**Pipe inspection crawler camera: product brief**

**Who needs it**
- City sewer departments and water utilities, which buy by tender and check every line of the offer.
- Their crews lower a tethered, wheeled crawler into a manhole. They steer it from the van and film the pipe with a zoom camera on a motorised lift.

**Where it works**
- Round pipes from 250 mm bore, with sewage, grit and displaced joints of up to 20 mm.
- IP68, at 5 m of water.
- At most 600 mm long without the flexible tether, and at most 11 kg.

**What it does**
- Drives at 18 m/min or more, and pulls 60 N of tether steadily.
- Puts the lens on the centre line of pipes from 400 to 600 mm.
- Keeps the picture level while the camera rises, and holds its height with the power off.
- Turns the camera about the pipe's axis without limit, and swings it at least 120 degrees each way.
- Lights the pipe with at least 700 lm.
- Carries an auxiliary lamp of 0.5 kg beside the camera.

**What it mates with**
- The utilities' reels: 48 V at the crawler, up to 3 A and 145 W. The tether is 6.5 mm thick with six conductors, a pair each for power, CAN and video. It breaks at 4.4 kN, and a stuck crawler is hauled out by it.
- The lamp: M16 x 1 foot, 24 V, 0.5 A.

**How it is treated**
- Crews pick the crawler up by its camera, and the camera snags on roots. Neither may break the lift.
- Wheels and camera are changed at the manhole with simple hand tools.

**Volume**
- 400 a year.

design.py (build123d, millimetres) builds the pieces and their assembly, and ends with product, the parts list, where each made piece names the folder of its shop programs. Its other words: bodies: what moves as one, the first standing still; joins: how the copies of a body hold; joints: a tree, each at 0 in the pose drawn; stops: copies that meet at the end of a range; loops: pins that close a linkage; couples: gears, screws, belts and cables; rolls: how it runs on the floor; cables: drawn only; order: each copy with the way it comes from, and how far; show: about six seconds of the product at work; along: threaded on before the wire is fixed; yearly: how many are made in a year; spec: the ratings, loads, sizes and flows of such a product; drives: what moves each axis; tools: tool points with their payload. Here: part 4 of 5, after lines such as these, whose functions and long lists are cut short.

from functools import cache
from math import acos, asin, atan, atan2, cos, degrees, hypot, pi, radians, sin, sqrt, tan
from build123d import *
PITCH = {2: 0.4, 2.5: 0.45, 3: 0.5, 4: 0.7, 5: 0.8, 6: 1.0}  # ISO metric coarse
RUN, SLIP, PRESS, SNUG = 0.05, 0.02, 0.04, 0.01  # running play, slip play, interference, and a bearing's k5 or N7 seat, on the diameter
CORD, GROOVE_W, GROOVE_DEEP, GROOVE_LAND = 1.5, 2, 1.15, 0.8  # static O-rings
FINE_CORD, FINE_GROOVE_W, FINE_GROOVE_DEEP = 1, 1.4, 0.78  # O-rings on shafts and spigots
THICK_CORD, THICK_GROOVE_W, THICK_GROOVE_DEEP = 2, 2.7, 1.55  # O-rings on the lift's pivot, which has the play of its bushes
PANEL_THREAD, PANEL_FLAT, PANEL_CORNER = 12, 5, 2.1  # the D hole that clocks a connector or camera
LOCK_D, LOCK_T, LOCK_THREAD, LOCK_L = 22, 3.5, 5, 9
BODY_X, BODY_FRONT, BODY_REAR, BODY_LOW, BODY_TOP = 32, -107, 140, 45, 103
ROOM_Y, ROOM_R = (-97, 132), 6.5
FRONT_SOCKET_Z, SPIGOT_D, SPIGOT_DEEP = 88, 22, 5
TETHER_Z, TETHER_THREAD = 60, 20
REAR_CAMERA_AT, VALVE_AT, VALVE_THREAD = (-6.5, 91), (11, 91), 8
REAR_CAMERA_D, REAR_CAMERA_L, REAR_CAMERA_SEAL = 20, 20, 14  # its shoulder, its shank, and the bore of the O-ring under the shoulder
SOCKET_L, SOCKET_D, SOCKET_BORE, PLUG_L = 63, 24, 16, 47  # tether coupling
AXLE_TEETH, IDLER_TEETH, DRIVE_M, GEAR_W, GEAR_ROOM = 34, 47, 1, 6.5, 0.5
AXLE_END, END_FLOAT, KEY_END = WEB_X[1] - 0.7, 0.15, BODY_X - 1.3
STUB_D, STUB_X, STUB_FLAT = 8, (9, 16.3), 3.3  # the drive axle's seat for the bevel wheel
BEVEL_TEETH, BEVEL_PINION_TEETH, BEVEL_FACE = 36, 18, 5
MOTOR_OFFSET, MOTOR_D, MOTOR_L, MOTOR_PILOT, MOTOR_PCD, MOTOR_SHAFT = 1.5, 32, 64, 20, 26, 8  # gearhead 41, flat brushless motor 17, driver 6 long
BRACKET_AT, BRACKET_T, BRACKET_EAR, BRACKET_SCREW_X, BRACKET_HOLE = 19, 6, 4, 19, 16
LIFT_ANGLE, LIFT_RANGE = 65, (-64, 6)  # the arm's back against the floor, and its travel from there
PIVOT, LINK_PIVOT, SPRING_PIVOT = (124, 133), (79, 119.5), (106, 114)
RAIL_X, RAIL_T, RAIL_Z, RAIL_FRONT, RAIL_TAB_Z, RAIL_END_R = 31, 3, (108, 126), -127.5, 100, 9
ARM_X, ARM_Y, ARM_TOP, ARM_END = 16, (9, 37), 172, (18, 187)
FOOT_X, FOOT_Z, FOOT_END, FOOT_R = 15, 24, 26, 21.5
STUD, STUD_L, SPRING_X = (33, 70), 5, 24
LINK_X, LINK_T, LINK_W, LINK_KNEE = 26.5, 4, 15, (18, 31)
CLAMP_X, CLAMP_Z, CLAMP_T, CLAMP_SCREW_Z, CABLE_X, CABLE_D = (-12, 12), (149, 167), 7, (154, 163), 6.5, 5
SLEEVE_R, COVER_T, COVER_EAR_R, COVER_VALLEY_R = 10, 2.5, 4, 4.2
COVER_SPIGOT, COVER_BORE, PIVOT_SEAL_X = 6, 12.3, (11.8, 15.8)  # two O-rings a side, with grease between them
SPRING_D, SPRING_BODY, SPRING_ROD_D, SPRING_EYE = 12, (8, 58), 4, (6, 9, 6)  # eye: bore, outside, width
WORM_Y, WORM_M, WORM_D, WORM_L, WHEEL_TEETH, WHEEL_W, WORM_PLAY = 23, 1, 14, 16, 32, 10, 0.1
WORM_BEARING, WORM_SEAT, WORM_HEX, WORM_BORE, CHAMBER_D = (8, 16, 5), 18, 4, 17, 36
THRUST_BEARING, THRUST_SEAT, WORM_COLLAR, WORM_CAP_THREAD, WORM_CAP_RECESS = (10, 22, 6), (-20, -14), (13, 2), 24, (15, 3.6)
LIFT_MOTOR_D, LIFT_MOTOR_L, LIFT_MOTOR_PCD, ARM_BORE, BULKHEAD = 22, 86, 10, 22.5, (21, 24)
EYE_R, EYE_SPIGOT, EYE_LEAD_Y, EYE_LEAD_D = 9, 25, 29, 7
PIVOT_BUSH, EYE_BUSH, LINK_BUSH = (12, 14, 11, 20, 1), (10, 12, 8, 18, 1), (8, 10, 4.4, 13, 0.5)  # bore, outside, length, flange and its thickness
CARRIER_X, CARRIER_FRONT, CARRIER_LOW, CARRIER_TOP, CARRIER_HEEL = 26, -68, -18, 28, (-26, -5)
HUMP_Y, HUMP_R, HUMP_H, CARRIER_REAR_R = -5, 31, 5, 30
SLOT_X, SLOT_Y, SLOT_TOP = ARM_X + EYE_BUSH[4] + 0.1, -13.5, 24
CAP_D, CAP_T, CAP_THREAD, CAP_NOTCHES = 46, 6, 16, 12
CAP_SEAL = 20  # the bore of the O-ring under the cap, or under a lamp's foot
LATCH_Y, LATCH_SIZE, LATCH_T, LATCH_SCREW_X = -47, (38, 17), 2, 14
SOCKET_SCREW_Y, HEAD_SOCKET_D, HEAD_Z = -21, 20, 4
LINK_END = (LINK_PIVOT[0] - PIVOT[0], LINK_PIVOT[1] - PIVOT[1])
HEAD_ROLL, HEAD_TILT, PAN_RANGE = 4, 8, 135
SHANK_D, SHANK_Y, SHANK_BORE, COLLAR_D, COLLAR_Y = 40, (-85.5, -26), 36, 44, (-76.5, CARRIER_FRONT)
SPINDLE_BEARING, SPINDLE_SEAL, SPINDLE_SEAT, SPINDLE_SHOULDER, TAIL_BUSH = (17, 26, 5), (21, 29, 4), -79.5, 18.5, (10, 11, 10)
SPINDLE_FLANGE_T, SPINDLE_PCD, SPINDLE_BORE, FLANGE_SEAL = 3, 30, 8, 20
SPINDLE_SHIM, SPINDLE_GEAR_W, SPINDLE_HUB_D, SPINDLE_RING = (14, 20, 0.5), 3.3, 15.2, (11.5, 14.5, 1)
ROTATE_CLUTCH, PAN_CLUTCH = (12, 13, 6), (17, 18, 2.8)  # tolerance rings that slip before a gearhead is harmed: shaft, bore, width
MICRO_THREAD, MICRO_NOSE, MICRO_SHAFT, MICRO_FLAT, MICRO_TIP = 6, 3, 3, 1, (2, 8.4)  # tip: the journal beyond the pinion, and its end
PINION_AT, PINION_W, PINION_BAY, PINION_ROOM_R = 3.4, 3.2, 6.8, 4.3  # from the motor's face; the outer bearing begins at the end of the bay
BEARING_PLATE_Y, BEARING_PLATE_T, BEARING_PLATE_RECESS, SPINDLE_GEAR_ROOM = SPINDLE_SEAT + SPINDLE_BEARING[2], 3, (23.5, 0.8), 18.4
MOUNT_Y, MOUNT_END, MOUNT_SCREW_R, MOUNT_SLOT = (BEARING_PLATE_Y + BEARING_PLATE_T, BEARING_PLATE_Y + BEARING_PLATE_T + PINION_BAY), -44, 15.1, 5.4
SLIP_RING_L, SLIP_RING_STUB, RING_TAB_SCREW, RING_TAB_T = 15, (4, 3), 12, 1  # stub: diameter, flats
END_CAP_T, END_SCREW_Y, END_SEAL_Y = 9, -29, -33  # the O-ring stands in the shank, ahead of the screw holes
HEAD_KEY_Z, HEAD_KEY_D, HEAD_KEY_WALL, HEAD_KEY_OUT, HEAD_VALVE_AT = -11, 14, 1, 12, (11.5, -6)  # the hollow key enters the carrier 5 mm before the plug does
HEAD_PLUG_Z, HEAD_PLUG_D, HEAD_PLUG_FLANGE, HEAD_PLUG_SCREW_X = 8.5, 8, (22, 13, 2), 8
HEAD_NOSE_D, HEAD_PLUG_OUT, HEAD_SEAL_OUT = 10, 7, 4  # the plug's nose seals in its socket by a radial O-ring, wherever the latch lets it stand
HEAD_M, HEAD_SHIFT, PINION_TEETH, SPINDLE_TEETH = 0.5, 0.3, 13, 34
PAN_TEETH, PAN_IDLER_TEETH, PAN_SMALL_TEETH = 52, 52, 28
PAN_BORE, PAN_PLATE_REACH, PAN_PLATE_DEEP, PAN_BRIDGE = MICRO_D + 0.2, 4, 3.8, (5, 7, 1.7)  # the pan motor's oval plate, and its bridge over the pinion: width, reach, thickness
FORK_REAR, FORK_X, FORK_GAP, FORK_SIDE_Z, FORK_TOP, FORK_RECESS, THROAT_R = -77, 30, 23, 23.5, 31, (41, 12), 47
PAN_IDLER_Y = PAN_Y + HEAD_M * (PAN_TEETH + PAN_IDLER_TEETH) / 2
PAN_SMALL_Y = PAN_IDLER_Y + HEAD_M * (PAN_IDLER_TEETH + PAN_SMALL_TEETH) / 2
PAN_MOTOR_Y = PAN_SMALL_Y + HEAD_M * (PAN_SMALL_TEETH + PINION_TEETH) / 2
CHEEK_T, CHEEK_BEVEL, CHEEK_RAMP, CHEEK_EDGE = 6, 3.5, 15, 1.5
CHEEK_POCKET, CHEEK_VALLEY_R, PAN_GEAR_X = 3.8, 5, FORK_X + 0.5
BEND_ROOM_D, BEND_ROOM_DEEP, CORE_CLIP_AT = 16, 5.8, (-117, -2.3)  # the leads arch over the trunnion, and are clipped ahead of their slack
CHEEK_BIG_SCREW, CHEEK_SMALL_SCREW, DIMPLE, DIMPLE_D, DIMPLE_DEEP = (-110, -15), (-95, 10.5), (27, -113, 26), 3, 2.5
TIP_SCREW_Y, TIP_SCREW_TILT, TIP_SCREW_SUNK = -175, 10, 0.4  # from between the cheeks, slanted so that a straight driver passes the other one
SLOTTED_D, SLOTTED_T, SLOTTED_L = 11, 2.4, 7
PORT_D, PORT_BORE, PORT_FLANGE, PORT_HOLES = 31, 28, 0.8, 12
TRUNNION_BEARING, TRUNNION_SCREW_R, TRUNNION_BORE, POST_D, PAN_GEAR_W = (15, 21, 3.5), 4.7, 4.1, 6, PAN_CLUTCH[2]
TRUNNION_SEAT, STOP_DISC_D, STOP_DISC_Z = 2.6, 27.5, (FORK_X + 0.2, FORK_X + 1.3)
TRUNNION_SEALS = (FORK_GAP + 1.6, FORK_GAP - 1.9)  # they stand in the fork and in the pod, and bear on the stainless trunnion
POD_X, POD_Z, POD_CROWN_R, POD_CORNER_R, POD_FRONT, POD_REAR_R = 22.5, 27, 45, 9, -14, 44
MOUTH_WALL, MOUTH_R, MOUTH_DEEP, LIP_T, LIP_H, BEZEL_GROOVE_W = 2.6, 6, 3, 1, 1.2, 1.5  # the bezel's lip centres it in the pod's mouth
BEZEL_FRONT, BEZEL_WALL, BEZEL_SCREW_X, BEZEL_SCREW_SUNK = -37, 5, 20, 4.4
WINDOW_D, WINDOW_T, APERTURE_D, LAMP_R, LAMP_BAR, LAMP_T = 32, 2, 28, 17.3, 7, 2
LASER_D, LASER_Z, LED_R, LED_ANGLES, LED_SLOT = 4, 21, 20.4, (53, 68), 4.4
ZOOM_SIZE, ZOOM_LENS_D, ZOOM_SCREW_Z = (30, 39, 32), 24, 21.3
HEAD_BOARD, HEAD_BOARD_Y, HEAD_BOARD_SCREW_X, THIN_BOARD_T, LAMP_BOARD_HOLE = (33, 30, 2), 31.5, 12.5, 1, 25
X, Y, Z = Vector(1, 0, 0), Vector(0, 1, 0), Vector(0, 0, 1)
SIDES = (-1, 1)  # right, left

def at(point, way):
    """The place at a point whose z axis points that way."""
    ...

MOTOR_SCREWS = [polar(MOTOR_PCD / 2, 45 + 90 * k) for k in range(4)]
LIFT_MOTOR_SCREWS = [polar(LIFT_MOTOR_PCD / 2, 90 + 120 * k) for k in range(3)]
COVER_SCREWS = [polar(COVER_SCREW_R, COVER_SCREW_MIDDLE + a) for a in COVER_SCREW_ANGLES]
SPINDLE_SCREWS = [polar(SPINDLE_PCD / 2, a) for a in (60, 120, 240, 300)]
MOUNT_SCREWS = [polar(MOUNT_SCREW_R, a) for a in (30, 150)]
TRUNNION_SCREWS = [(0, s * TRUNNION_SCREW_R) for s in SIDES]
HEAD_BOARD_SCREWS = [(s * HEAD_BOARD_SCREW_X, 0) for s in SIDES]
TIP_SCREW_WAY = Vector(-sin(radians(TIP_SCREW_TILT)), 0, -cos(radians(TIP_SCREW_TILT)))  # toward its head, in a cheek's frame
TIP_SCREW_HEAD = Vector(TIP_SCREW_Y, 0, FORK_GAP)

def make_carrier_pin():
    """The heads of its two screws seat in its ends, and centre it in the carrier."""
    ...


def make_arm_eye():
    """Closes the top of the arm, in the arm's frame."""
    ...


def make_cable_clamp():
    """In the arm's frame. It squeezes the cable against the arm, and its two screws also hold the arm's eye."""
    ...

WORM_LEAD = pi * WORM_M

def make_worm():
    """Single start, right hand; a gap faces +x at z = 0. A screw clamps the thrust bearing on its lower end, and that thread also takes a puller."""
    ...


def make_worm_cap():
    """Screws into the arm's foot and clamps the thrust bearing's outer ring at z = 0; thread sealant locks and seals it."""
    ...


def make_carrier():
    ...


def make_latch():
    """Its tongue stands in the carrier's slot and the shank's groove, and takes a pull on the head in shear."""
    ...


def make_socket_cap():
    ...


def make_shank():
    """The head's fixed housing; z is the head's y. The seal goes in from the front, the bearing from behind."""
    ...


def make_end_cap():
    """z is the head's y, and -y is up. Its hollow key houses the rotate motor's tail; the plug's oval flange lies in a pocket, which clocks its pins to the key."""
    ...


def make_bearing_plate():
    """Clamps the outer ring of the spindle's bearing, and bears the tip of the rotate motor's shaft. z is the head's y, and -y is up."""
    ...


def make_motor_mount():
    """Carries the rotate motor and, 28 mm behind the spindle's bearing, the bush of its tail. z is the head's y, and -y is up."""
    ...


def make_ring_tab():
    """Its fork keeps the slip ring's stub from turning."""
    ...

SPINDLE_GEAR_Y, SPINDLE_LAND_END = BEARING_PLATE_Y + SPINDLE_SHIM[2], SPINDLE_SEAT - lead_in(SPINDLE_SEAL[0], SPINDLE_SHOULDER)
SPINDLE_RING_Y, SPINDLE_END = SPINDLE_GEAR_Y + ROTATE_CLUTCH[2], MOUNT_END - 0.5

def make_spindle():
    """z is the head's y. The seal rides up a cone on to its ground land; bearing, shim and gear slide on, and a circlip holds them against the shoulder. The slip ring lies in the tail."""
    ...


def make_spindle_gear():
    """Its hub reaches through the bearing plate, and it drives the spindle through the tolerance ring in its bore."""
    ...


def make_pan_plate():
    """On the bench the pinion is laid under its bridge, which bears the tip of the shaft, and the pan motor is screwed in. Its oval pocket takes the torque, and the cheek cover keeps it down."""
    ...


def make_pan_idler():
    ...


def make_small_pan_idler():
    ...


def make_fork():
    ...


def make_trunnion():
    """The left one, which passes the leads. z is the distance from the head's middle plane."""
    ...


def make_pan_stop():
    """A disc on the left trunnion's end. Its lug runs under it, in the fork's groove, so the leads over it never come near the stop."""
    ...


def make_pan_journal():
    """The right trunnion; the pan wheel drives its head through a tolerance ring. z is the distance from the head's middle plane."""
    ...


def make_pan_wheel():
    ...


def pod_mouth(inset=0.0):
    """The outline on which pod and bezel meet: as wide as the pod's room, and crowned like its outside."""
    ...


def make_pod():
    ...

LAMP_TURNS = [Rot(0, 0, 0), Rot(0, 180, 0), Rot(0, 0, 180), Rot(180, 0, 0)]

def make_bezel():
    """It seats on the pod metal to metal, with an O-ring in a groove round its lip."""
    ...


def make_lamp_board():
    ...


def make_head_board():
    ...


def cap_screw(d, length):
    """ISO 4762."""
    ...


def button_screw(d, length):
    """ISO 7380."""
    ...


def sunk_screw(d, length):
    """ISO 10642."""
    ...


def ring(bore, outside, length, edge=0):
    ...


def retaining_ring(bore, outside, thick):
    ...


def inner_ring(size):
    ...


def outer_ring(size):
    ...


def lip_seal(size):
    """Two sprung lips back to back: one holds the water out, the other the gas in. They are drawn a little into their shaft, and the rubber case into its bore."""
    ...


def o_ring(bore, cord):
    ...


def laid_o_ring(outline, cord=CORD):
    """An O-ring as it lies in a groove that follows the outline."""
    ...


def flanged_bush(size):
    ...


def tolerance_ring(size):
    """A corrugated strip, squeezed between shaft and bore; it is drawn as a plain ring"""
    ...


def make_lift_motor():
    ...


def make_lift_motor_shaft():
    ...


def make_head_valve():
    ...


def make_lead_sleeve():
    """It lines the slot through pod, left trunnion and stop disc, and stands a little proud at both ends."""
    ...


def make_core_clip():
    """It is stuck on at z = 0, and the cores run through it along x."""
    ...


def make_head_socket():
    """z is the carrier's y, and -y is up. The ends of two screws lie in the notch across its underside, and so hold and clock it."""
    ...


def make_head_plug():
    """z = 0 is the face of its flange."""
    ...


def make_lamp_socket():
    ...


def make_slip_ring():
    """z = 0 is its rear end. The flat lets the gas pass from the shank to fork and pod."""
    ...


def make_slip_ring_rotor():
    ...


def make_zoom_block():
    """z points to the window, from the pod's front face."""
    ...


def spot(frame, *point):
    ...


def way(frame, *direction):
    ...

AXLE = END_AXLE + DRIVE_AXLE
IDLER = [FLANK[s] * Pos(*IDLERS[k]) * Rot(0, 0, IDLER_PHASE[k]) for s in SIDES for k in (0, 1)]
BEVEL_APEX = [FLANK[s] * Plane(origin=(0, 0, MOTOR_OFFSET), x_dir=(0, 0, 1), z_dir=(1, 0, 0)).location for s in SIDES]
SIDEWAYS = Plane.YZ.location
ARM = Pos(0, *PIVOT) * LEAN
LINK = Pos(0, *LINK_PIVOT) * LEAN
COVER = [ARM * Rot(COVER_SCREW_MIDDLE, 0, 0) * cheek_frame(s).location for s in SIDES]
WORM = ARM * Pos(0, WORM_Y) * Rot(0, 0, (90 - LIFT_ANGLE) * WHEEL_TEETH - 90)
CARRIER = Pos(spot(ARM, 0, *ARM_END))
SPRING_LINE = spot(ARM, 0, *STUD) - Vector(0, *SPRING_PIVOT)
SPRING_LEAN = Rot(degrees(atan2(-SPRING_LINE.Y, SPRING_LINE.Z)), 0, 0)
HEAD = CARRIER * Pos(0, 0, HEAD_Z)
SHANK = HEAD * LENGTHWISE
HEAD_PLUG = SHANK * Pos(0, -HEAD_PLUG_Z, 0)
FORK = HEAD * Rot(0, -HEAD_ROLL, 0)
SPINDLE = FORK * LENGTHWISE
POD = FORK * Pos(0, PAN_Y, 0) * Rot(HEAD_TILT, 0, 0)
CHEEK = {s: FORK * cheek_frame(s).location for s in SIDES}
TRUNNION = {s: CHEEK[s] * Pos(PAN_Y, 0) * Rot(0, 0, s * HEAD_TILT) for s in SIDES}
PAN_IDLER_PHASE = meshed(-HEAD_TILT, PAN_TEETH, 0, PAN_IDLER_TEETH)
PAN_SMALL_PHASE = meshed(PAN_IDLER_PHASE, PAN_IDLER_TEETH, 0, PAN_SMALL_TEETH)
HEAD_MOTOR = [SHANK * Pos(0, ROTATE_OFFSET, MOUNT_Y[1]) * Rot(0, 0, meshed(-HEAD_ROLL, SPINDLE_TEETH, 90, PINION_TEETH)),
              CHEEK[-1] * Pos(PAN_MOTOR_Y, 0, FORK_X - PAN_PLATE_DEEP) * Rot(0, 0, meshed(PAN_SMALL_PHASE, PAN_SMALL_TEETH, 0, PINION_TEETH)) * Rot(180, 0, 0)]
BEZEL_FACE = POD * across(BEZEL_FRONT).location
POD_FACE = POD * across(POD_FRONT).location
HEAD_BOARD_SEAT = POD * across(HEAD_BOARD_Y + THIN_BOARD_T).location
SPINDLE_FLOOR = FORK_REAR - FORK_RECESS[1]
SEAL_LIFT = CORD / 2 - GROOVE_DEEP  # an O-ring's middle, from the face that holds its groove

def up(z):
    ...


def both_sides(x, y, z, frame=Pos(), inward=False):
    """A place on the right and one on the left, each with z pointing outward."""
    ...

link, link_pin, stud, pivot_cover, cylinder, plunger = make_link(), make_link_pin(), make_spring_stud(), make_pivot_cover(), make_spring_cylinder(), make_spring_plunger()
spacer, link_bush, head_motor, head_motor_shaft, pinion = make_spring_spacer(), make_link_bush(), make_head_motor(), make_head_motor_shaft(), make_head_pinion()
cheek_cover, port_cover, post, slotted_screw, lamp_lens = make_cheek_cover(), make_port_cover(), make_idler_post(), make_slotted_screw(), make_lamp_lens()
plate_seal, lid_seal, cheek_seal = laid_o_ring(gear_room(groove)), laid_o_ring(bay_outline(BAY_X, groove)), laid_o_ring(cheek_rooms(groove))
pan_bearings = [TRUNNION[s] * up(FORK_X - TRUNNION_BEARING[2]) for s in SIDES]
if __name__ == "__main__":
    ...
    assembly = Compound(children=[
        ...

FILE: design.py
        WORM * make_worm(),  # Worm-1
        WORM * up(WORM_SEAT - WORM_BEARING[2]) * inner_ring(WORM_BEARING),  # Worm bearing inner ring-1
        WORM * up(WORM_SEAT - WORM_BEARING[2]) * outer_ring(WORM_BEARING),  # Worm bearing outer ring-1
        WORM * up(THRUST_SEAT[0]) * inner_ring(THRUST_BEARING),  # Thrust bearing inner ring-1
        WORM * up(THRUST_SEAT[0]) * outer_ring(THRUST_BEARING),  # Thrust bearing outer ring-1
        WORM * up(THRUST_SEAT[0] - 1) * ring(4.3, 12, 1),  # Worm washer-1
        WORM * at((0, 0, THRUST_SEAT[0] - 1), -Z) * button_screw(4, 8),  # Worm screw-1
        ARM * at((0, WORM_Y, THRUST_SEAT[0]), -Z) * make_worm_cap(),  # Worm cap-1
        ARM * Pos(0, WORM_Y, BULKHEAD[1]) * make_lift_motor(),  # Lift motor-1
        WORM * up(BULKHEAD[1]) * make_lift_motor_shaft(),  # Lift motor shaft-1
        *[ARM * at((x, WORM_Y + y, BULKHEAD[0]), -Z) * cap_screw(2, 6) for x, y in LIFT_MOTOR_SCREWS],  # Lift motor screw
        *[c * pivot_cover for c in COVER],  # Pivot cover
        *[c * up(x) * o_ring(11.5, THICK_CORD) for x in PIVOT_SEAL_X for c in COVER],  # Pivot seal
        *[c * up(FOOT_X - COVER_SPIGOT / 2) * o_ring(34.5, FINE_CORD) for c in COVER],  # Cover seal
        *[p * sunk_screw(3, 8) for point in COVER_SCREWS for p in both_sides(FOOT_X + COVER_T, *point, ARM)],  # Cover screw
        *[p * flanged_bush(PIVOT_BUSH) for p in both_sides(RAIL_X - PIVOT_BUSH[4] - 0.1, 0, 0, ARM)],  # Pivot bush
        *[p * flanged_bush(EYE_BUSH) for p in both_sides(ARM_X, *ARM_END, ARM)],  # Eye bush
        ARM * Pos(0, EYE_LEAD_Y, ARM_TOP - EYE_SPIGOT) * ring(2, EYE_LEAD_D + 1, 8),  # Lead seal-1
        ARM * make_arm_eye(),  # Arm eye-1
        ARM * Pos(0, WORM_Y, ARM_TOP - EYE_SPIGOT + 2.5) * o_ring(21, FINE_CORD),  # Eye seal-1
        ARM * make_cable_clamp(),  # Cable clamp-1
        *[ARM * at((0, ARM_Y[0] - CLAMP_T, z), -Y) * sunk_screw(3, 16) for z in CLAMP_SCREW_Z],  # Clamp screw
        *[p * stud for p in both_sides(ARM_X, *STUD, ARM)],  # Spring stud
        *[p * button_screw(4, 16) for p in both_sides(ARM_X + STUD_L + SPRING_EYE[2] + 0.1, *STUD, ARM)],  # Stud screw
        *[Pos(spot(ARM, s * SPRING_X, *STUD)) * SPRING_LEAN * cylinder for s in SIDES],  # Gas spring cylinder
        *[Pos(s * SPRING_X, *SPRING_PIVOT) * SPRING_LEAN * plunger for s in SIDES],  # Gas spring rod
        *[LINK * Pos(x, 0, 0) * SIDEWAYS * link for x in (-LINK_X - LINK_T, LINK_X)],  # Link
        *[p * link_bush for eye in ((0, 0), ARM_END) for p in both_sides(LINK_X, *eye, LINK, inward=True)],  # Link bush
        *[p * link_pin for p in both_sides(CARRIER_X, *LINK_END, CARRIER)],  # Link pin
        *[p * sunk_screw(4, 16) for p in both_sides(RAIL_X + 3, *LINK_END, CARRIER)],  # Link pin screw
        CARRIER * make_carrier(),  # Carrier-1
        CARRIER * SIDEWAYS * make_carrier_pin(),  # Carrier pin-1
        *[p * sunk_screw(6, 12) for p in both_sides(CARRIER_X - 1, 0, 0, CARRIER)],  # Carrier pin screw
        HEAD_PLUG * make_head_socket(),  # Head socket-1
        *[p * button_screw(4, 20) for p in both_sides(CARRIER_X - 4, SOCKET_SCREW_Y, HEAD_Z, CARRIER)],  # Socket screw
        CARRIER * Pos(0, HUMP_Y, SLOT_TOP) * make_lamp_socket(),  # Lamp socket-1
        CARRIER * Pos(0, HUMP_Y, CARRIER_TOP + HUMP_H) * make_socket_cap(),  # Socket cap-1
        CARRIER * Pos(0, HUMP_Y, CARRIER_TOP + HUMP_H + SEAL_LIFT) * o_ring(CAP_SEAL, CORD),  # Cap seal-1
        CARRIER * Pos(0, LATCH_Y, CARRIER_TOP - LATCH_T / 2) * make_latch(),  # Latch-1
        *[CARRIER * Pos(s * LATCH_SCREW_X, LATCH_Y, CARRIER_TOP + LATCH_T / 2) * button_screw(3, 6) for s in SIDES],  # Latch screw

        SHANK * make_shank(),  # Shank-1
        SHANK * up(SHANK_Y[0]) * lip_seal(SPINDLE_SEAL),  # Spindle seal-1
        SHANK * up(SPINDLE_SEAT) * inner_ring(SPINDLE_BEARING),  # Spindle bearing inner ring-1
        SHANK * up(SPINDLE_SEAT) * outer_ring(SPINDLE_BEARING),  # Spindle bearing outer ring-1
        SHANK * make_bearing_plate(),  # Bearing plate-1
        SHANK * make_motor_mount(),  # Motor mount-1
        SHANK * up(MOUNT_END - TAIL_BUSH[2]) * ring(*TAIL_BUSH, 0.15),  # Tail bush-1
        *[SHANK * Pos(x, -y, MOUNT_Y[1]) * cap_screw(2.5, 14) for x, y in MOUNT_SCREWS],  # Mount screw
        SHANK * up(MOUNT_END) * make_ring_tab(),  # Ring tab-1
        SHANK * Pos(0, -RING_TAB_SCREW, MOUNT_END + RING_TAB_T) * cap_screw(2.5, 6),  # Ring tab screw-1
        *[m * head_motor for m in HEAD_MOTOR],  # Head motor
        *[m * head_motor_shaft for m in HEAD_MOTOR],  # Head motor shaft
        *[m * up(-PINION_AT - PINION_W) * pinion for m in HEAD_MOTOR],  # Head pinion
        CHEEK[-1] * Pos(PAN_MOTOR_Y, 0, FORK_X - PAN_PLATE_DEEP) * make_pan_plate(),  # Pan plate-1
        SPINDLE * up(SPINDLE_END) * make_slip_ring(),  # Slip ring-1
        SHANK * up(SPINDLE_END) * make_slip_ring_rotor(),  # Slip ring rotor-1
        SHANK * make_end_cap(),  # End cap-1
        SHANK * up(END_SEAL_Y) * o_ring(35.5, FINE_CORD),  # End seal-1
        *[p * sunk_screw(2, 6) for p in both_sides(SHANK_D / 2 - 0.2, 0, END_SCREW_Y, SHANK)],  # End screw
        HEAD_PLUG * up(SHANK_Y[1]) * make_head_plug(),  # Head plug-1
        HEAD_PLUG * up(SHANK_Y[1] + HEAD_SEAL_OUT) * o_ring(7.5, CORD),  # Head plug seal-1
        *[HEAD_PLUG * Pos(s * HEAD_PLUG_SCREW_X, 0, SHANK_Y[1]) * sunk_screw(2, 6) for s in SIDES],  # Head plug screw
        SHANK * Pos(HEAD_VALVE_AT[0], -HEAD_VALVE_AT[1], SHANK_Y[1] - 0.3) * make_head_valve(),  # Head valve-1
        SPINDLE * make_spindle(),  # Spindle-1
        SPINDLE * up(BEARING_PLATE_Y) * ring(*SPINDLE_SHIM),  # Spindle shim-1
        SPINDLE * up(SPINDLE_GEAR_Y) * make_spindle_gear(),  # Spindle gear-1
        SPINDLE * up(SPINDLE_GEAR_Y) * tolerance_ring(ROTATE_CLUTCH),  # Rotate clutch-1
        SPINDLE * up(SPINDLE_RING_Y) * retaining_ring(*SPINDLE_RING),  # Spindle ring-1
        SPINDLE * up(SPINDLE_FLOOR + SEAL_LIFT) * o_ring(FLANGE_SEAL, CORD),  # Flange seal-1
        *[SPINDLE * Pos(x, y, SPINDLE_FLOOR + SPINDLE_FLANGE_T) * sunk_screw(2.5, 8) for x, y in SPINDLE_SCREWS],  # Spindle screw
        FORK * make_fork(),  # Fork-1
        *[b * inner_ring(TRUNNION_BEARING) for b in pan_bearings],  # Pan bearing inner ring
        *[b * outer_ring(TRUNNION_BEARING) for b in pan_bearings],  # Pan bearing outer ring
        TRUNNION[-1] * make_pan_journal(),  # Pan journal-1
        TRUNNION[-1] * up(PAN_GEAR_X) * tolerance_ring(PAN_CLUTCH),  # Pan clutch-1
        TRUNNION[-1] * up(PAN_GEAR_X) * make_pan_wheel(),  # Pan wheel-1
        TRUNNION[1] * make_trunnion(),  # Trunnion-1
        TRUNNION[1] * make_pan_stop(),  # Pan stop-1
        TRUNNION[1] * make_lead_sleeve(),  # Lead sleeve-1
        *[TRUNNION[s] * up(z) * o_ring(14.5, FINE_CORD) for z in TRUNNION_SEALS for s in SIDES],  # Trunnion seal
        *[TRUNNION[-1] * Pos(*p, PAN_GEAR_X + PAN_GEAR_W) * sunk_screw(2, 16) for p in TRUNNION_SCREWS],  # Pan wheel screw
        *[TRUNNION[1] * Pos(*p, STOP_DISC_Z[1]) * sunk_screw(2, 14) for p in TRUNNION_SCREWS],  # Trunnion screw
        *[CHEEK[s] * Pos(y, 0, FORK_X) * post for s in SIDES for y in (PAN_IDLER_Y, PAN_SMALL_Y)],  # Idler post
        CHEEK[-1] * Pos(PAN_IDLER_Y, 0, FORK_X + 0.15) * Rot(0, 0, PAN_IDLER_PHASE) * make_pan_idler(),  # Pan idler-1
        CHEEK[-1] * Pos(PAN_SMALL_Y, 0, FORK_X + 0.15) * Rot(0, 0, PAN_SMALL_PHASE) * make_small_pan_idler(),  # Small pan idler-1
        CHEEK[1] * Pos(*CORE_CLIP_AT, FORK_X) * make_core_clip(),  # Core clip-1
        *[CHEEK[s] * up(FORK_X + SEAL_LIFT) * cheek_seal for s in SIDES],  # Cheek seal
        *[CHEEK[s] * Pos(PAN_IDLER_Y, 0, FORK_X + CHEEK_T - PORT_FLANGE - FINE_GROOVE_DEEP / 2) * o_ring(PORT_BORE, FINE_CORD) for s in SIDES],  # Port seal
        *[CHEEK[s] * up(FORK_X) * cheek_cover for s in SIDES],  # Cheek cover
        *[CHEEK[s] * Pos(PAN_IDLER_Y, 0, FORK_X + CHEEK_T) * port_cover for s in SIDES],  # Port cover
        *[CHEEK[s] * Pos(y, 0, FORK_X + CHEEK_T) * sunk_screw(3, 10) for s in SIDES for y in (PAN_IDLER_Y, PAN_SMALL_Y)],  # Post screw
        *[CHEEK[s] * Pos(*CHEEK_SMALL_SCREW, FORK_X + CHEEK_T) * sunk_screw(2, 10) for s in SIDES],  # Cheek screw

        *[CHEEK[s] * at(TIP_SCREW_HEAD - TIP_SCREW_WAY * TIP_SCREW_SUNK, TIP_SCREW_WAY) * sunk_screw(2, 10) for s in SIDES],  # Tip screw
        *[CHEEK[s] * Pos(*CHEEK_BIG_SCREW, FORK_X + CHEEK_T - 2.8) * slotted_screw for s in SIDES],  # Slotted screw
        POD * make_pod(),  # Pod-1
        HEAD_BOARD_SEAT * make_head_board(),  # Head board-1
        *[HEAD_BOARD_SEAT * at((*p, 0), -Z) * cap_screw(2, 5) for p in HEAD_BOARD_SCREWS],  # Head board screw
        POD_FACE * make_zoom_block(),  # Zoom block-1
        *[POD_FACE * Pos(0, s * ZOOM_SCREW_Z, 1.5 - MOUTH_DEEP) * cap_screw(2, 6) for s in SIDES],  # Zoom screw
        POD_FACE * up(FINE_GROOVE_DEEP - FINE_CORD / 2) * laid_o_ring(pod_mouth(RUN - BEZEL_GROOVE_W / 2), FINE_CORD),  # Bezel seal-1
        POD * make_bezel(),  # Bezel-1
        *[BEZEL_FACE * Pos(s * BEZEL_SCREW_X, 0, -BEZEL_SCREW_SUNK) * cap_screw(2, 22) for s in SIDES],  # Bezel screw
        BEZEL_FACE * up(-WINDOW_T - 0.5) * ring(0, WINDOW_D, WINDOW_T, 0.2),  # Window-1
        *[BEZEL_FACE * up(-LAMP_T / 2) * turn * up(-LAMP_T / 2) * lamp_lens for turn in LAMP_TURNS],  # Lamp lens
        BEZEL_FACE * up(-BEZEL_WALL - THIN_BOARD_T) * make_lamp_board(),  # Lamp board-1
        *[BEZEL_FACE * Pos(0, s * LASER_Z, -12.3) * ring(0, LASER_D, 12, 0.3) for s in SIDES],  # Laser
    ])


# ================================================================ the product
def copies(name, *numbers):
    return [f"{name}-{n}" for n in numbers]


def each(name, count, first=1):
    return copies(name, *range(first, first + count))


def made(name, material, finish, **more):
    return {name: {"folder": name.lower().replace(" ", "_"), "material": material, "finish": finish, **more}}


def bought(name, what, finish=None, **more):
    return {name: {"bought": what, **({"finish": finish} if finish else {}), **more}}


def screws(table):
    return {name: {"bought": what, "finish": "stainless steel", "material": "stainless steel 316"} for name, what in table.items()}


def seals(table):
    return {name: {"bought": what, "finish": "black rubber", "material": "rubber NBR"} for name, what in table.items()}


def bearing(name, what, grams=None):
    return {f"{name} bearing {part} ring": {"bought": what, **({"material": "bearing steel 100Cr6", "finish": "steel", "grams": grams / 2} if grams else {})} for part in ("inner", "outer")}


def thread(male, d, pitch, start, end):
    """A thread between two points, or between two heights on the piece's z axis."""
    start, end = (list(p) if isinstance(p, tuple) else [0, 0, p] for p in (start, end))
    return {"male": male, "d": d, "pitch": pitch, "from": start, "to": end}


def put(names, direction=None, travel=30, **more):
    return {"put": [names] if isinstance(names, str) else names, **({"from": direction, "travel": travel} if direction is not None else {}), **more}


def group(name, *steps):
    return {"group": name, "steps": list(steps)}


def rings(name, *numbers):
    return copies(f"{name} bearing inner ring", *numbers) + copies(f"{name} bearing outer ring", *numbers)


def hinge(name, on, point, axis, moves=None, **more):
    return {"name": name, "type": "hinge", "on": on, "moves": moves or name, "at": point, "axis": axis, **more}


def lead(d, finish, *through):
    return {"d": d, "finish": finish, "through": [list(stop) for stop in through]}


def on(body, frame, *points):
    """Stops of a cable on one body: a point in that frame, and the way the cable runs there."""
    return [(body, spot(frame, *point), way(frame, *heading).normalized()) for point, heading in points]


ALU, SS, SS_BAR, SS_DRY = "aluminium 6061-T6", "stainless steel 304", "stainless steel 316", "stainless steel 303"  # 303 only where no sewage reaches
SILVER, STEEL = "#c9ccd0 anodised aluminium", "stainless steel"
HANDS = {-1: "right", 1: "left"}
AXLE_NAMES = ["right rear", "right front", "left front", "left rear", "right middle", "left middle"]
AXLE_COPIES = each("Axle", 4) + each("Drive axle", 2)
AXLE_SIDE = [-1, -1, 1, 1, -1, 1]
IDLER_NAMES = [f"{name} idler" for name in AXLE_NAMES[:4]]
DRIVE_MOTOR = "brushless planetary gearmotor 32 mm, flat motor 24 V 20 W, 38 mN m, 49:1, built-in driver limited to 1.6 A, Hall sensors, 8 mm shaft on two ball bearings for 300 N"
LIFT_MOTOR = "geared DC motor 22 mm, 24 V 6 W, 84:1, with battery-less multi-turn absolute encoder and lead socket, 3 x M2 flange and 4 mm hexagon shaft"
HEAD_GEARMOTOR = "DC motor with planetary gearhead 12 x 48, 5 V 1.2 W, 400:1, 0.2 N m, magnetic encoder with lead socket, 3 mm D shaft with a 2 mm tip on ball bearings for 25 N"
GAS_SPRING, SLIP_RING = "gas spring 4/12, stroke 30, 80 N, stainless", "capsule slip ring 8 mm, 12 ways, 1 A, two 6-core leads with plugs on each side"
ARM_UP, ARM_BACK, FORK_LEFT, POD_AHEAD = way(ARM, 0, 0, 1), way(ARM, 0, 1, 0), way(FORK, 1, 0, 0), way(POD, 0, -1, 0)
GROUND = Pos()
AXLE_THREAD = [thread(False, LOCK_THREAD, PITCH[LOCK_THREAD], AXLE_END, AXLE_END - LOCK_L - 1)]

PIECES = {
    **made("Body", ALU, SILVER, threads=[thread(False, TETHER_THREAD, 1, (0, BODY_REAR, TETHER_Z), (0, ROOM_Y[1], TETHER_Z))]),
    **made("Side plate", SS, STEEL), **made("Lid", ALU, "black anodised aluminium"),
    **made("Axle", SS_BAR, STEEL, threads=AXLE_THREAD), **made("Drive axle", SS_BAR, STEEL, threads=AXLE_THREAD),
    **made("Axle gear", "alloy steel 42CrMo4", "blackened steel"), **made("Idler", "alloy steel 42CrMo4", "blackened steel"),
    **made("Idler pin", SS_DRY, STEEL), **made("Motor bracket", ALU, "aluminium"), **made("Main board", "FR4", "green plastic"),
    **made("Tether socket", SS_BAR, STEEL, threads=[thread(True, TETHER_THREAD, 1, -2, ROOM_Y[1] - BODY_REAR), thread(True, SOCKET_D, 1.5, SOCKET_L - 15, SOCKET_L)]),
    **made("Tether plug", SS_BAR, STEEL), **made("Tether nut", SS_BAR, STEEL, threads=[thread(False, SOCKET_D, 1.5, -11, -1)]), **made("Ferrule", SS_BAR, STEEL),
    **made("Tyre", "rubber NR", "#34363b rubber"), **made("Rim", ALU, SILVER), **made("Rim disc", "aluminium 5052-H32", SILVER), **made("Hub", SS_BAR, STEEL),
    **made("Small tyre", "rubber NR", "#34363b rubber"), **made("Small hub", SS_BAR, STEEL), **made("Wheel lock", SS_BAR, STEEL, threads=[thread(True, LOCK_THREAD, PITCH[LOCK_THREAD], -1.6, -LOCK_L)]),
    **made("Nose", ALU, SILVER), **made("Grommet tab", SS, STEEL), **made("Right rail", SS, STEEL), **made("Left rail", SS, STEEL), **made("Link", SS, STEEL),
    **made("Link shaft", SS_BAR, STEEL), **made("Spring rod", SS_BAR, STEEL), **made("Pivot shaft", SS_BAR, STEEL), **made("Carrier pin", SS_BAR, STEEL), **made("Link pin", SS_BAR, STEEL),
    **made("Link bush", "acetal (POM)", "grey plastic"), **made("Spring spacer", "acetal (POM)", "grey plastic"),
    **made("Spring stud", SS_BAR, STEEL), **made("Arm", ALU, SILVER, threads=[thread(False, WORM_CAP_THREAD, 1, (0, WORM_Y, -FOOT_END), (0, WORM_Y, 4.5 - FOOT_END))]),
    **made("Arm eye", ALU, SILVER), **made("Cable clamp", ALU, SILVER), **made("Pivot cover", ALU, SILVER),
    **made("Worm", "alloy steel 42CrMo4", "steel"), **made("Worm cap", SS_BAR, STEEL, threads=[thread(True, WORM_CAP_THREAD, 1, 1.8, FOOT_END + THRUST_SEAT[0])]),
    **made("Carrier", ALU, SILVER, threads=[thread(False, CAP_THREAD, 1, (0, HUMP_Y, CARRIER_TOP + HUMP_H), (0, HUMP_Y, SLOT_TOP))]),
    **made("Latch", SS, STEEL), **made("Socket cap", "acetal (POM)", "black plastic", threads=[thread(True, CAP_THREAD, 1, -1.5, -5)]),
    **made("Shank", ALU, SILVER), **made("End cap", ALU, SILVER), **made("Motor mount", ALU, "aluminium"), **made("Spindle", SS_BAR, STEEL), **made("Spindle gear", "brass C360", "brass"),
    **made("Ring tab", SS, STEEL), **made("Pan plate", "phosphor bronze", "bronze"),
    **made("Head pinion", SS_DRY, STEEL), **made("Pan idler", "brass C360", "brass"), **made("Small pan idler", "phosphor bronze", "bronze"), **made("Idler post", SS_DRY, STEEL),
    **made("Fork", ALU, SILVER), **made("Cheek cover", ALU, SILVER), **made("Slotted screw", SS_BAR, STEEL, threads=[thread(True, 3, 0.5, -1.5, -SLOTTED_L)]), **made("Port cover", SS_BAR, STEEL),
    **made("Pan wheel", SS_DRY, STEEL), **made("Trunnion", SS_BAR, STEEL), **made("Pod", ALU, SILVER), **made("Bezel", ALU, SILVER),
    **made("Lamp lens", "acrylic", "clear"), **made("Lamp board", "FR4", "white plastic"), **made("Head board", "FR4", "green plastic"),
    **made("Bearing plate", "phosphor bronze", "bronze"), **made("Pan journal", SS_BAR, STEEL), **made("Pan stop", SS_DRY, STEEL),
    **screws({"Plate screw": "ISO10642 M3x8", "Lid screw": "ISO10642 M3x10", "Bevel set screw": "ISO4026 M3x4", "Motor screw": "ISO10642 M3x10", "Bracket screw": "ISO4762 M2.5x10",
              "Board screw": "ISO4762 M2.5x6", "Tab screw": "ISO7380 M3x6", "Nose screw": "ISO7380 M6x12", "Lug screw": "ISO4762 M4x10", "Spring rod screw": "ISO7380 M3x8",
              "Link shaft screw": "ISO7380 M4x8", "Pivot screw": "ISO7380 M4x8", "Pivot washer": "large washer ISO 7093, 4.3 x 12 x 1", "Clip screw": "ISO7380 M3x8", "Lift motor screw": "ISO4762 M2x6",
              "Cover screw": "ISO10642 M3x8", "Clamp screw": "ISO10642 M3x16", "Stud screw": "ISO7380 M4x16", "Link pin screw": "ISO10642 M4x16", "Carrier pin screw": "ISO10642 M6x12",
              "Socket screw": "ISO7380 M4x20", "Latch screw": "ISO7380 M3x6", "Mount screw": "ISO4762 M2.5x14", "End screw": "ISO10642 M2x6", "Spindle screw": "ISO10642 M2.5x8",
              "Pan wheel screw": "ISO10642 M2x16", "Trunnion screw": "ISO10642 M2x14", "Cheek screw": "ISO10642 M2x10", "Head board screw": "ISO4762 M2x5",
              "Zoom screw": "ISO4762 M2x6", "Bezel screw": "ISO4762 M2x22", "Plate dowel": "ISO2338 3x8", "Lift stop": "ISO2338 5x8", "Lock spring": "DIN137 M5",
              "Worm screw": "ISO7380 M4x8", "Worm washer": "large washer ISO 7093, 4.3 x 12 x 1", "Ring tab screw": "ISO4762 M2.5x6", "Head plug screw": "ISO10642 M2x6", "Tip screw": "ISO10642 M2x10",
              "Spindle shim": "shim ring DIN 988, 14 x 20 x 0.5"}),
    **seals({"Plate seal": "O-ring 156 x 1.5 NBR, laid in its groove", "Lid seal": "O-ring 172 x 1.5 NBR, laid in its groove", "Nose seal": "ORING 20.5x1", "Socket seal": "ORING 22x1.5",
             "Plug seal": "ORING 14.5x1", "Pivot seal": "ORING 11.5x2", "Cover seal": "ORING 34.5x1", "Eye seal": "ORING 21x1", "End seal": "ORING 35.5x1", "Flange seal": "ORING 20x1.5",
             "Camera seal": "ORING 14x1.5", "Cap seal": "ORING 20x1.5", "Head plug seal": "ORING 7.5x1.5",
             "Cheek seal": "O-ring 62 x 1.5 NBR, laid in its groove", "Port seal": "ORING 28x1", "Lead seal": "single-cable seal for a 2 mm cable in a 7 mm bore",
             "Trunnion seal": "ORING 14.5x1", "Bezel seal": "O-ring 46 x 1 NBR, laid in its groove",
             "Axle seal": "radial shaft seal 12 x 22 x 6 NBR, two opposed sprung lips, 1 bar each way", "Spindle seal": "radial shaft seal 21 x 29 x 4 NBR, two opposed sprung lips, 1 bar each way",
             "Grommet": "potted cable elbow for a 5 mm cable"}),
    **bearing("Axle", "BEARING 6901"), **bearing("Gear", "BEARING 6801"), **bearing("Idler", "BEARING 686"),
    **bearing("Worm", "BEARING 688"), **bearing("Thrust", "BEARING 6900"), **bearing("Spindle", "BEARING 6803"),
    **bearing("Pan", "thin-section ball bearing ET2115, 15 x 21 x 3.5", 3),
    **bought("Axle key", "parallel key DIN 6885 AB 4 x 4, cut to 6.5", "steel", material="steel C45"),
    **bought("Shell key", "parallel key DIN 6885 A 3 x 3 x 12, stainless", STEEL, material=SS_BAR),
    **bought("Lift clutch", "torque-limiting tolerance ring 12 x 14 for a 10.5 groove, split, stainless strip 0.2, slips at 10 N m", STEEL, material="stainless spring steel 301", grams=0.9, flexible=True),
    **bought("Rotate clutch", "torque-limiting tolerance ring 12 x 6, stainless, slips at 0.6 N m", STEEL, material="stainless spring steel 301", grams=0.3),
    **bought("Pan clutch", "torque-limiting tolerance ring 17 x 2.8, stainless, slips at 0.7 N m", STEEL, material="stainless spring steel 301", grams=0.2),
    **bought("Bevel wheel", "stock bevel gear module 1, 36 teeth, hardened, D bore 8", "steel", material="steel C45", threads=[thread(False, 3, 0.5, (7.5, 0, STUB_X[1] - MOTOR_OFFSET - 2.2), (STUB_FLAT, 0, STUB_X[1] - MOTOR_OFFSET - 2.2))]),
    **bought("Bevel pinion", "stock bevel gear module 1, 18 teeth, hardened, D bore 8", "steel", material="steel C45"),
    **bought("Worm wheel", "stock throated worm wheel module 1, 32 teeth, for a 14 mm worm, aluminium bronze CuAl10Fe5Ni5, plain bore 12 H7", "bronze", material="bronze CuAl10"),
    **bought("Nut ring", "single-turn circlip without lugs for an 18 mm shaft, stainless", STEEL, material="stainless spring steel 301", flexible=True),
    **bought("Spindle ring", "single-turn circlip without lugs for a 12 mm shaft, stainless", STEEL, material="stainless spring steel 301", flexible=True),
    **bought("Lead sleeve", "insulating sleeving 7 mm with a 0.2 mm wall, cut to length", "white plastic", material="PA6", flexible=True),
    **bought("Tether potting", "epoxy potting resin", "amber plastic", grams=2), **bought("Core clip", "self-adhesive clip for a 4 x 2 bundle", "white plastic", material="PA6"),
    **bought("Drive motor", DRIVE_MOTOR, "steel", grams=285, threads=[thread(False, 3, 0.5, (x, y, 0), (x, y, 5)) for x, y in MOTOR_SCREWS]), **bought("Drive motor shaft", DRIVE_MOTOR, "steel", grams=5),
    **bought("Lift motor", LIFT_MOTOR, "steel", grams=140, threads=[thread(False, 2, 0.4, (x, y, 0), (x, y, 5)) for x, y in LIFT_MOTOR_SCREWS]), **bought("Lift motor shaft", LIFT_MOTOR, "steel", grams=1.5),
    **bought("Head motor", HEAD_GEARMOTOR, "steel", grams=24, threads=[thread(True, MICRO_THREAD, 0.5, 0, -MICRO_NOSE)]), **bought("Head motor shaft", HEAD_GEARMOTOR, "steel", grams=0.5),
    **bought("Gas spring cylinder", GAS_SPRING, "black paint", grams=22), **bought("Gas spring rod", GAS_SPRING, STEEL, grams=8),
    **bought("Slip ring", SLIP_RING, "black plastic", grams=3), **bought("Slip ring rotor", SLIP_RING, "gold", grams=0.4),
    **bought("Pivot bush", "flanged polymer bush GFM-1214-12", "grey plastic", material="PA6"), **bought("Eye bush", "flanged polymer bush GFM-1012-09", "grey plastic", material="PA6"),
    **bought("Tail bush", "polymer sleeve bush GSM-1011-10", "grey plastic", material="PA6"), **bought("Cable clip", "P-clip for a 5 mm cable, on a 4 mm stand-off", "white plastic", material="PA6"),
    # The O-ring under this screw's head is not drawn
    **bought("Post screw", "countersunk sealing screw M3 x 10 with O-ring under the head", STEEL, material=SS_BAR, threads=[thread(True, 3, 0.5, -2, -10)]),
    **bought("Body socket", "sealed keyed 17-pin panel socket M12 x 1 with flat, 30 V 1.5 A", "black plastic", grams=8, threads=[thread(True, PANEL_THREAD, 1, -SPIGOT_DEEP, -9)]),
    **{name: {"bought": "panel nut M12 x 1", "finish": "nickel", "material": "brass C360", "threads": [thread(False, PANEL_THREAD, 1, 0, 3)]} for name in ("Socket nut", "Camera nut")},
    **bought("Nose plug", "keyed 17-pin plug insert with flat, 30 V 1.5 A", "black plastic", grams=4),
    **bought("Socket insert", "keyed 6-pin socket insert, 60 V 5 A", "black plastic", grams=5), **bought("Plug insert", "keyed 6-pin plug insert with solder cups, 60 V 5 A", "black plastic", grams=3),
    **bought("Head socket", "keyed 6-pin camera socket in a stainless shell with a 10 mm seal bore, moulded watertight on its lead, 60 V 3 A", STEEL, grams=18),
    **bought("Head plug", "sealed keyed 6-pin flange plug with a gasket under its flange, a grooved 10 mm nose and a lead socket on its back, 60 V 3 A", "black plastic", grams=4),
    **bought("Lamp socket", "sealed contact plate M16 x 1 for an auxiliary lamp, with a sealed lead socket, 24 V 1 A", "black plastic", grams=3, threads=[thread(True, CAP_THREAD, 1, 0, 3.5)]),
    **bought("Rear camera", "sealed bullet camera M12 x 1 with flat and LED ring, 5 V 1 W", "black paint", grams=18, threads=[thread(True, PANEL_THREAD, 1, ROOM_Y[1] - BODY_REAR, -REAR_CAMERA_L)]),
    **bought("Fill valve", "fill valve M8 x 1 with seal and cap", STEEL, grams=10, threads=[thread(True, VALVE_THREAD, 1, 0, -10)]),
    **bought("Head valve", "flush fill valve M5 with seal", STEEL, grams=1, threads=[thread(True, 5, 0.8, 0, -7)]),
    **bought("Gap pad", "self-adhesive insulating thermal pad 2.5 mm, 5 W/m K, cut to 16 x 6", "grey rubber", material="silicone"),
    **bought("Locating coil", "potted locating transmitter 512 Hz, 5 V 0.5 W", "black plastic", material="PA6", grams=16),
    **bought("Zoom block", "10x zoom camera block with autofocus, 5 V 3 W", "black plastic", grams=75,
             threads=[thread(False, 2, 0.4, *[(*p, POD_FRONT - HEAD_BOARD_Y + z) for z in (0, 5)]) for p in HEAD_BOARD_SCREWS]),
    **bought("Window", "ground glass window 32 x 2", "clear", material="glass"), **bought("Laser", "sealed laser module 4 x 12, 650 nm, 5 V 0.1 W", "brass", material="brass C360", grams=1),
}

BODIES = {
    "frame": ["Body-1"],
    **{name: [AXLE_COPIES[k], *[f"{piece}-{k + 1}" for piece in ("Axle bearing inner ring", "Gear bearing inner ring", "Axle gear", "Axle key", "Lock spring", "Wheel lock")],
              *([f"{piece}-{k + 1}" for piece in ("Tyre", "Rim", "Rim disc", "Hub")] if k < 4 else [f"{piece}-{k - 3}" for piece in ("Small tyre", "Small hub", "Bevel wheel", "Bevel set screw")])]
       for k, name in enumerate(AXLE_NAMES)},
    **{name: [f"Idler-{k}", f"Idler bearing outer ring-{k}"] for k, name in enumerate(IDLER_NAMES, 1)},
    **{f"{HANDS[s]} motor": [f"Drive motor shaft-{k}", f"Bevel pinion-{k}"] for k, s in enumerate(SIDES, 1)},
    "arm": ["Arm-1", "Worm cap-1", "Lift motor-1", "Arm eye-1", "Eye seal-1", "Lead seal-1", "Cable clamp-1", "Worm bearing outer ring-1", "Thrust bearing outer ring-1", *each("Lift motor screw", 3), *each("Cover screw", 8), *each("Pivot seal", 4),
            *[c for piece in ("Pivot bush", "Eye bush", "Pivot cover", "Cover seal", "Clamp screw", "Spring stud", "Stud screw") for c in each(piece, 2)]],
    "worm": ["Worm-1", "Lift motor shaft-1", "Worm bearing inner ring-1", "Thrust bearing inner ring-1", "Worm washer-1", "Worm screw-1"],
    **{f"{HANDS[s]} link": [f"Link-{k}", *copies("Link bush", k, k + 2)] for k, s in enumerate(SIDES, 1)},
    **{f"{HANDS[s]} spring {part}": [f"Gas spring {part}-{k}"] for k, s in enumerate(SIDES, 1) for part in ("rod", "cylinder")},
    "carrier": [*[f"{piece}-1" for piece in ("Carrier", "Carrier pin", "Head socket", "Lamp socket", "Socket cap", "Cap seal", "Latch", "Shank", "Spindle seal", "Bearing plate", "Motor mount", "Head motor", "Slip ring rotor",
                                             "End cap", "End seal", "Head plug", "Head plug seal", "Head valve", "Spindle bearing outer ring", "Tail bush", "Ring tab", "Ring tab screw")],
                *[c for piece in ("Link pin", "Link pin screw", "Carrier pin screw", "Socket screw", "Latch screw", "Head plug screw", "Mount screw", "End screw") for c in each(piece, 2)]],
    "rotate pinion": ["Head motor shaft-1", "Head pinion-1"],
    "fork": ["Fork-1", "Spindle-1", "Spindle gear-1", "Rotate clutch-1", "Flange seal-1", "Core clip-1", "Slip ring-1", "Head motor-2", "Pan plate-1", "Spindle bearing inner ring-1", "Spindle shim-1", "Spindle ring-1",
             *each("Spindle screw", 4), *each("Idler post", 4), *each("Post screw", 4),
             *[c for piece in ("Trunnion seal", "Tip screw", "Pan bearing outer ring", "Cheek seal", "Cheek cover", "Port seal", "Port cover", "Cheek screw", "Slotted screw") for c in each(piece, 2)]],
    "pan pinion": ["Head motor shaft-2", "Head pinion-2"],
    "pan idler": ["Pan idler-1"],
    "small pan idler": ["Small pan idler-1"],
    "pod": [*[f"{piece}-1" for piece in ("Pod", "Pan journal", "Pan clutch", "Pan wheel", "Trunnion", "Pan stop", "Lead sleeve", "Head board", "Zoom block", "Bezel seal", "Bezel", "Window", "Lamp board")], *each("Lamp lens", 4), *each("Trunnion seal", 2, 3),
            *[c for piece in ("Pan bearing inner ring", "Pan wheel screw", "Trunnion screw", "Head board screw", "Zoom screw", "Bezel screw", "Laser") for c in each(piece, 2)]],
}

# The tether's two inserts are bonded while the shells are mated, so their own key lines up with the shell key.
JOINS = [
    *[join for k in range(6) for join in (
        [f"Gear bearing outer ring-{k + 1}", "Body-1", "press"], [f"Axle bearing outer ring-{k + 1}", f"Side plate-{1 + (AXLE_SIDE[k] > 0)}", "press"],
        [f"Axle seal-{k + 1}", f"Side plate-{1 + (AXLE_SIDE[k] > 0)}", "press"], [f"Gear bearing inner ring-{k + 1}", AXLE_COPIES[k], "press"])],
    *[join for k in (1, 2, 3, 4) for join in (
        [f"Idler bearing outer ring-{k}", f"Idler-{k}", "press"], [f"Plate dowel-{k}", "Body-1", "press"], [f"Tyre-{k}", f"Rim-{k}", "overmould"], [f"Hub-{k}", f"Rim-{k}", "press"],
        [f"Rim disc-{k}", f"Rim-{k}", "glue"], [f"Link bush-{k}", f"Link-{2 - k % 2}", "press"], [f"Lamp lens-{k}", "Bezel-1", "glue"])],
    *[join for k in (1, 2) for join in (
        [f"Bevel pinion-{k}", f"Drive motor shaft-{k}", "glue"], [f"Small tyre-{k}", f"Small hub-{k}", "overmould"], [f"Lift stop-{k}", f"{HANDS[SIDES[k - 1]].capitalize()} rail-1", "press"],
        [f"Pivot bush-{k}", f"Pivot cover-{k}", "press"], [f"Eye bush-{k}", "Arm eye-1", "press"],
        [f"Head pinion-{k}", f"Head motor shaft-{k}", "glue"], [f"Pan bearing outer ring-{k}", "Fork-1", "press"], [f"Laser-{k}", "Bezel-1", "glue"])],
    ["Gap pad-1", "Motor bracket-2", "glue"], ["Locating coil-1", "Body-1", "glue"], ["Socket insert-1", "Tether socket-1", "glue"], ["Plug insert-1", "Tether plug-1", "glue"], ["Nose plug-1", "Nose-1", "glue"],
    ["Worm cap-1", "Arm-1", "glue"], ["Lead seal-1", "Arm eye-1", "press"], ["Shell key-1", "Tether plug-1", "press"], ["Thrust bearing inner ring-1", "Worm-1", "press"], ["Tether potting-1", "Tether plug-1", "glue"],
    ["Lamp socket-1", "Carrier-1", "glue"], ["Spindle seal-1", "Shank-1", "press"], ["Spindle bearing outer ring-1", "Shank-1", "press"], ["Tail bush-1", "Motor mount-1", "press"],
    ["Slip ring-1", "Spindle-1", "glue"], ["Lead sleeve-1", "Trunnion-1", "glue"], ["Window-1", "Bezel-1", "glue"], ["Lamp board-1", "Bezel-1", "glue"], ["Core clip-1", "Fork-1", "glue"],
    *[[f"{axis} clutch-1", f"{piece}-1", "press"] for axis, pair in (("Lift", ("Pivot shaft", "Worm wheel")), ("Rotate", ("Spindle", "Spindle gear")), ("Pan", ("Pan journal", "Pan wheel"))) for piece in pair],
]

JOINTS = [
    *[hinge(name, "frame", spot(place, 0, 0, BODY_X), X) for name, place in zip(AXLE_NAMES + IDLER_NAMES, AXLE + IDLER)],
    *[hinge(f"{HANDS[s]} motor", "frame", spot(apex, 0, 0, BRACKET_AT), Y) for s, apex in zip(SIDES, BEVEL_APEX)],
    hinge("lift", "frame", ARM.position, -X, "arm", range=LIFT_RANGE),
    hinge("worm", "arm", WORM.position, ARM_UP),
    hinge("carrier", "arm", CARRIER.position, X),
    *[joint for s in SIDES for joint in (
        hinge(f"{HANDS[s]} link", "frame", (s * (LINK_X + LINK_T / 2), *LINK_PIVOT), -X),
        hinge(f"{HANDS[s]} spring rod", "frame", (s * SPRING_X, *SPRING_PIVOT), -X),
        {"name": f"{HANDS[s]} spring stroke", "type": "slide", "on": f"{HANDS[s]} spring rod", "moves": f"{HANDS[s]} spring cylinder", "at": (s * SPRING_X, *SPRING_PIVOT), "axis": SPRING_LINE.normalized(), "range": [-27, 3]})],
    hinge("rotate", "carrier", spot(HEAD, 0, BEARING_PLATE_Y, 0), Y, "fork"),
    hinge("rotate pinion", "carrier", HEAD_MOTOR[0].position, Y),
    hinge("pan", "fork", POD.position, FORK_LEFT, "pod", range=[-PAN_RANGE - HEAD_TILT, PAN_RANGE - HEAD_TILT]),
    *[hinge(name, "fork", spot(CHEEK[-1], y, 0, PAN_GEAR_X), FORK_LEFT) for name, y in (("pan idler", PAN_IDLER_Y), ("small pan idler", PAN_SMALL_Y), ("pan pinion", PAN_MOTOR_Y))],
]

COUPLES = [
    *[couple for hand, front, middle, rear in (("right", 2, 5, 1), ("left", 3, 6, 4)) for couple in (
        {"follows": f"{hand} front idler", "drive": f"{hand} front", "ratio": -AXLE_TEETH / IDLER_TEETH, "between": [f"Idler-{front}", f"Axle gear-{front}"]},
        {"follows": f"{hand} middle", "drive": f"{hand} front idler", "ratio": -IDLER_TEETH / AXLE_TEETH, "between": [f"Axle gear-{middle}", f"Idler-{front}"]},
        {"follows": f"{hand} rear idler", "drive": f"{hand} middle", "ratio": -AXLE_TEETH / IDLER_TEETH, "between": [f"Idler-{rear}", f"Axle gear-{middle}"]},
        {"follows": f"{hand} rear", "drive": f"{hand} rear idler", "ratio": -IDLER_TEETH / AXLE_TEETH, "between": [f"Axle gear-{rear}", f"Idler-{rear}"]})],
    *[{"follows": f"{HANDS[s]} motor", "drive": f"{HANDS[s]} middle", "ratio": -BEVEL_TEETH / BEVEL_PINION_TEETH, "between": [f"Bevel pinion-{k}", f"Bevel wheel-{k}"]} for k, s in enumerate(SIDES, 1)],
    {"follows": "worm", "drive": "lift", "ratio": -WHEEL_TEETH, "between": ["Worm-1", "Worm wheel-1"]},
    {"follows": "rotate pinion", "drive": "rotate", "ratio": -SPINDLE_TEETH / PINION_TEETH, "between": ["Head pinion-1", "Spindle gear-1"]},
    {"follows": "pan idler", "drive": "pan", "ratio": -PAN_TEETH / PAN_IDLER_TEETH, "between": ["Pan idler-1", "Pan wheel-1"]},
    {"follows": "small pan idler", "drive": "pan idler", "ratio": -PAN_IDLER_TEETH / PAN_SMALL_TEETH, "between": ["Small pan idler-1", "Pan idler-1"]},
    {"follows": "pan pinion", "drive": "small pan idler", "ratio": -PAN_SMALL_TEETH / PINION_TEETH, "between": ["Head pinion-2", "Small pan idler-1"]},
]


def flank_steps(side, k):
    """One side's gear train and plate; k is 1 on the right and 2 on the left."""
    out, axles, idlers = side * X, (2 * k - 1, 2 * k, 4 + k), (2 * k - 1, 2 * k)
    return [
        *[put(rings("Gear", n), out) for n in axles],
        *[step for n in axles for step in (
            group(f"axle {n}", put(AXLE_COPIES[n - 1]), put(f"Axle key-{n}", way(AXLE[n - 1], 1, 0, 0), 10), put(f"Axle gear-{n}", -out)), put(f"@axle {n}", out, 40))],
        put(f"Bevel wheel-{k}", path=[-10 * out, 60 * Z]), put(f"Bevel set screw-{k}", Z, 40),
        *[step for n in idlers for step in (
            group(f"idler {n}", put(f"Idler-{n}"), put(rings("Idler", n), out, 10), put(f"Idler pin-{n}", out, 20)), put(f"@idler {n}", out))],
        put(copies("Plate dowel", *idlers), out, 10), put(f"Plate seal-{k}", out),
        group(f"plate {k}", put(f"Side plate-{k}"), *[put(rings("Axle", n), -out, 10) for n in axles], put(copies("Axle seal", *axles), out, 10)), put(f"@plate {k}", out),
        put(each("Plate screw", 10, 10 * k - 9), out, 15),
    ]


def motor_steps(side, k):
    return [
        group(f"motor {k}", put([f"Drive motor-{k}", f"Drive motor shaft-{k}"]), put(f"Motor bracket-{k}", -side * Y, 20), put(each("Motor screw", 4, 4 * k - 3), -side * Y, 20), put(f"Bevel pinion-{k}", -side * Y, 20)),
        put(f"@motor {k}", path=[4.5 * side * Y, 60 * Z]), put(each("Bracket screw", 2, 2 * k - 1), Z),
    ]


def wheel_steps(n):
    out = AXLE_SIDE[n - 1] * X
    wheel = [put(f"Rim-{n}"), put(f"Tyre-{n}", out, 40), put(f"Rim disc-{n}", -out), put(f"Hub-{n}", -out, 40)] if n < 5 else [put(f"Small hub-{n - 4}"), put(f"Small tyre-{n - 4}", out, 25)]
    return [group(f"wheel {n}", *wheel), put(f"@wheel {n}", out, 60), put(f"Lock spring-{n}", out, 40), put(f"Wheel lock-{n}", out, 50)]


def sided(name, travel=20, left=X):
    """The right copy goes in from the right, then the left one from the left."""
    return [put(f"{name}-{k}", side * left, travel) for k, side in enumerate(SIDES, 1)]


# The lift clutch is sprung into its groove with MoS2 paste. A sleeve that bottoms on the shaft's end presses the worm wheel to the middle, and each is tried to slip between 9.5 and 11 N m.
ARM_STEPS = [
    put("Arm-1"), put(["Lift motor-1", "Lift motor shaft-1"], ARM_UP, 165), put(each("Lift motor screw", 3), -ARM_UP, 55),
    put(rings("Worm", 1), -ARM_UP, 50),
    group("pivot", put("Pivot shaft-1"), put("Lift clutch-1", X, 50), put("Worm wheel-1", X, 50)), put("@pivot", X, 55),
    *[step for k, s in enumerate(SIDES, 1) for step in (
        group(f"cover {k}", put(f"Pivot cover-{k}"), put(f"Pivot seal-{k}", -s * X, 10), put(f"Pivot seal-{k + 2}", s * X, 20), put(f"Pivot bush-{k}", s * X, 15), put(f"Cover seal-{k}", -s * X, 10)),
        put(f"@cover {k}", s * X), put(copies("Cover screw", *range(k, 9, 2)), s * X))],
    group("worm", put("Worm-1"), put(rings("Thrust", 1), -ARM_UP, 10), put("Worm washer-1", -ARM_UP, 10), put("Worm screw-1", -ARM_UP, 15)),
    put("@worm", -ARM_UP, 50, lead=WORM_LEAD, at=WORM.position), put("Worm cap-1", -ARM_UP, 15),
    group("eye", put("Arm eye-1"), put(["Eye seal-1", "Lead seal-1"], -ARM_UP, 10), *sided("Eye bush")), put("@eye", ARM_UP, 35),
    put("Cable clamp-1", -ARM_BACK, 15), put(each("Clamp screw", 2), -ARM_BACK, 20),
]

LIFT_STEPS = [
    group("arm", *ARM_STEPS), put("@arm"),
    group("carrier", put("Carrier-1"), put("Head socket-1", Y, 60), *sided("Socket screw", 30), put("Lamp socket-1", Z, 15), put("Cap seal-1", Z, 10), put("Socket cap-1", Z, 15)), put("@carrier", -Y, 60),
    put("Carrier pin-1", X, 60), *sided("Carrier pin screw"),
    *[group(f"link {k}", put(f"Link-{k}"), put(copies("Link bush", k, k + 2), -s * X, 10)) for k, s in enumerate(SIDES, 1)],
    put("@link 1", -X, 15), put("Link pin-1", -X, 15), put("Link pin screw-1", -X, 20), put("Link shaft-1", X, 80),
    put("@link 2", X, 15), put("Link pin-2", X, 15), put("Link pin screw-2", X, 20), *sided("Spring stud"),
    put(["Gas spring cylinder-1", "Gas spring rod-1"], -X, 20), put("Spring rod-1", X, 80), put(["Gas spring cylinder-2", "Gas spring rod-2"], X, 20), *sided("Stud screw"), *sided("Spring spacer"),
    group("right rail", put("Right rail-1"), put("Lift stop-1", X, 10)), put("@right rail", -X, 15),
    group("nose", put("Nose-1"), put(["Nose plug-1", "Nose seal-1"], Y, 20), put("Grommet-1", Z, 10), put("Grommet tab-1", X, 25), put("Tab screw-1", Z, 10)), put("@nose", X, 20),
    group("left rail", put("Left rail-1"), put("Lift stop-2", -X, 10), put("Cable clip-1", -X, 10), put("Clip screw-1", -X, 10)), put("@left rail", X, 15),
    *[step for name in ("Nose screw", "Link shaft screw", "Spring rod screw", "Pivot washer", "Pivot screw") for step in sided(name)],
]
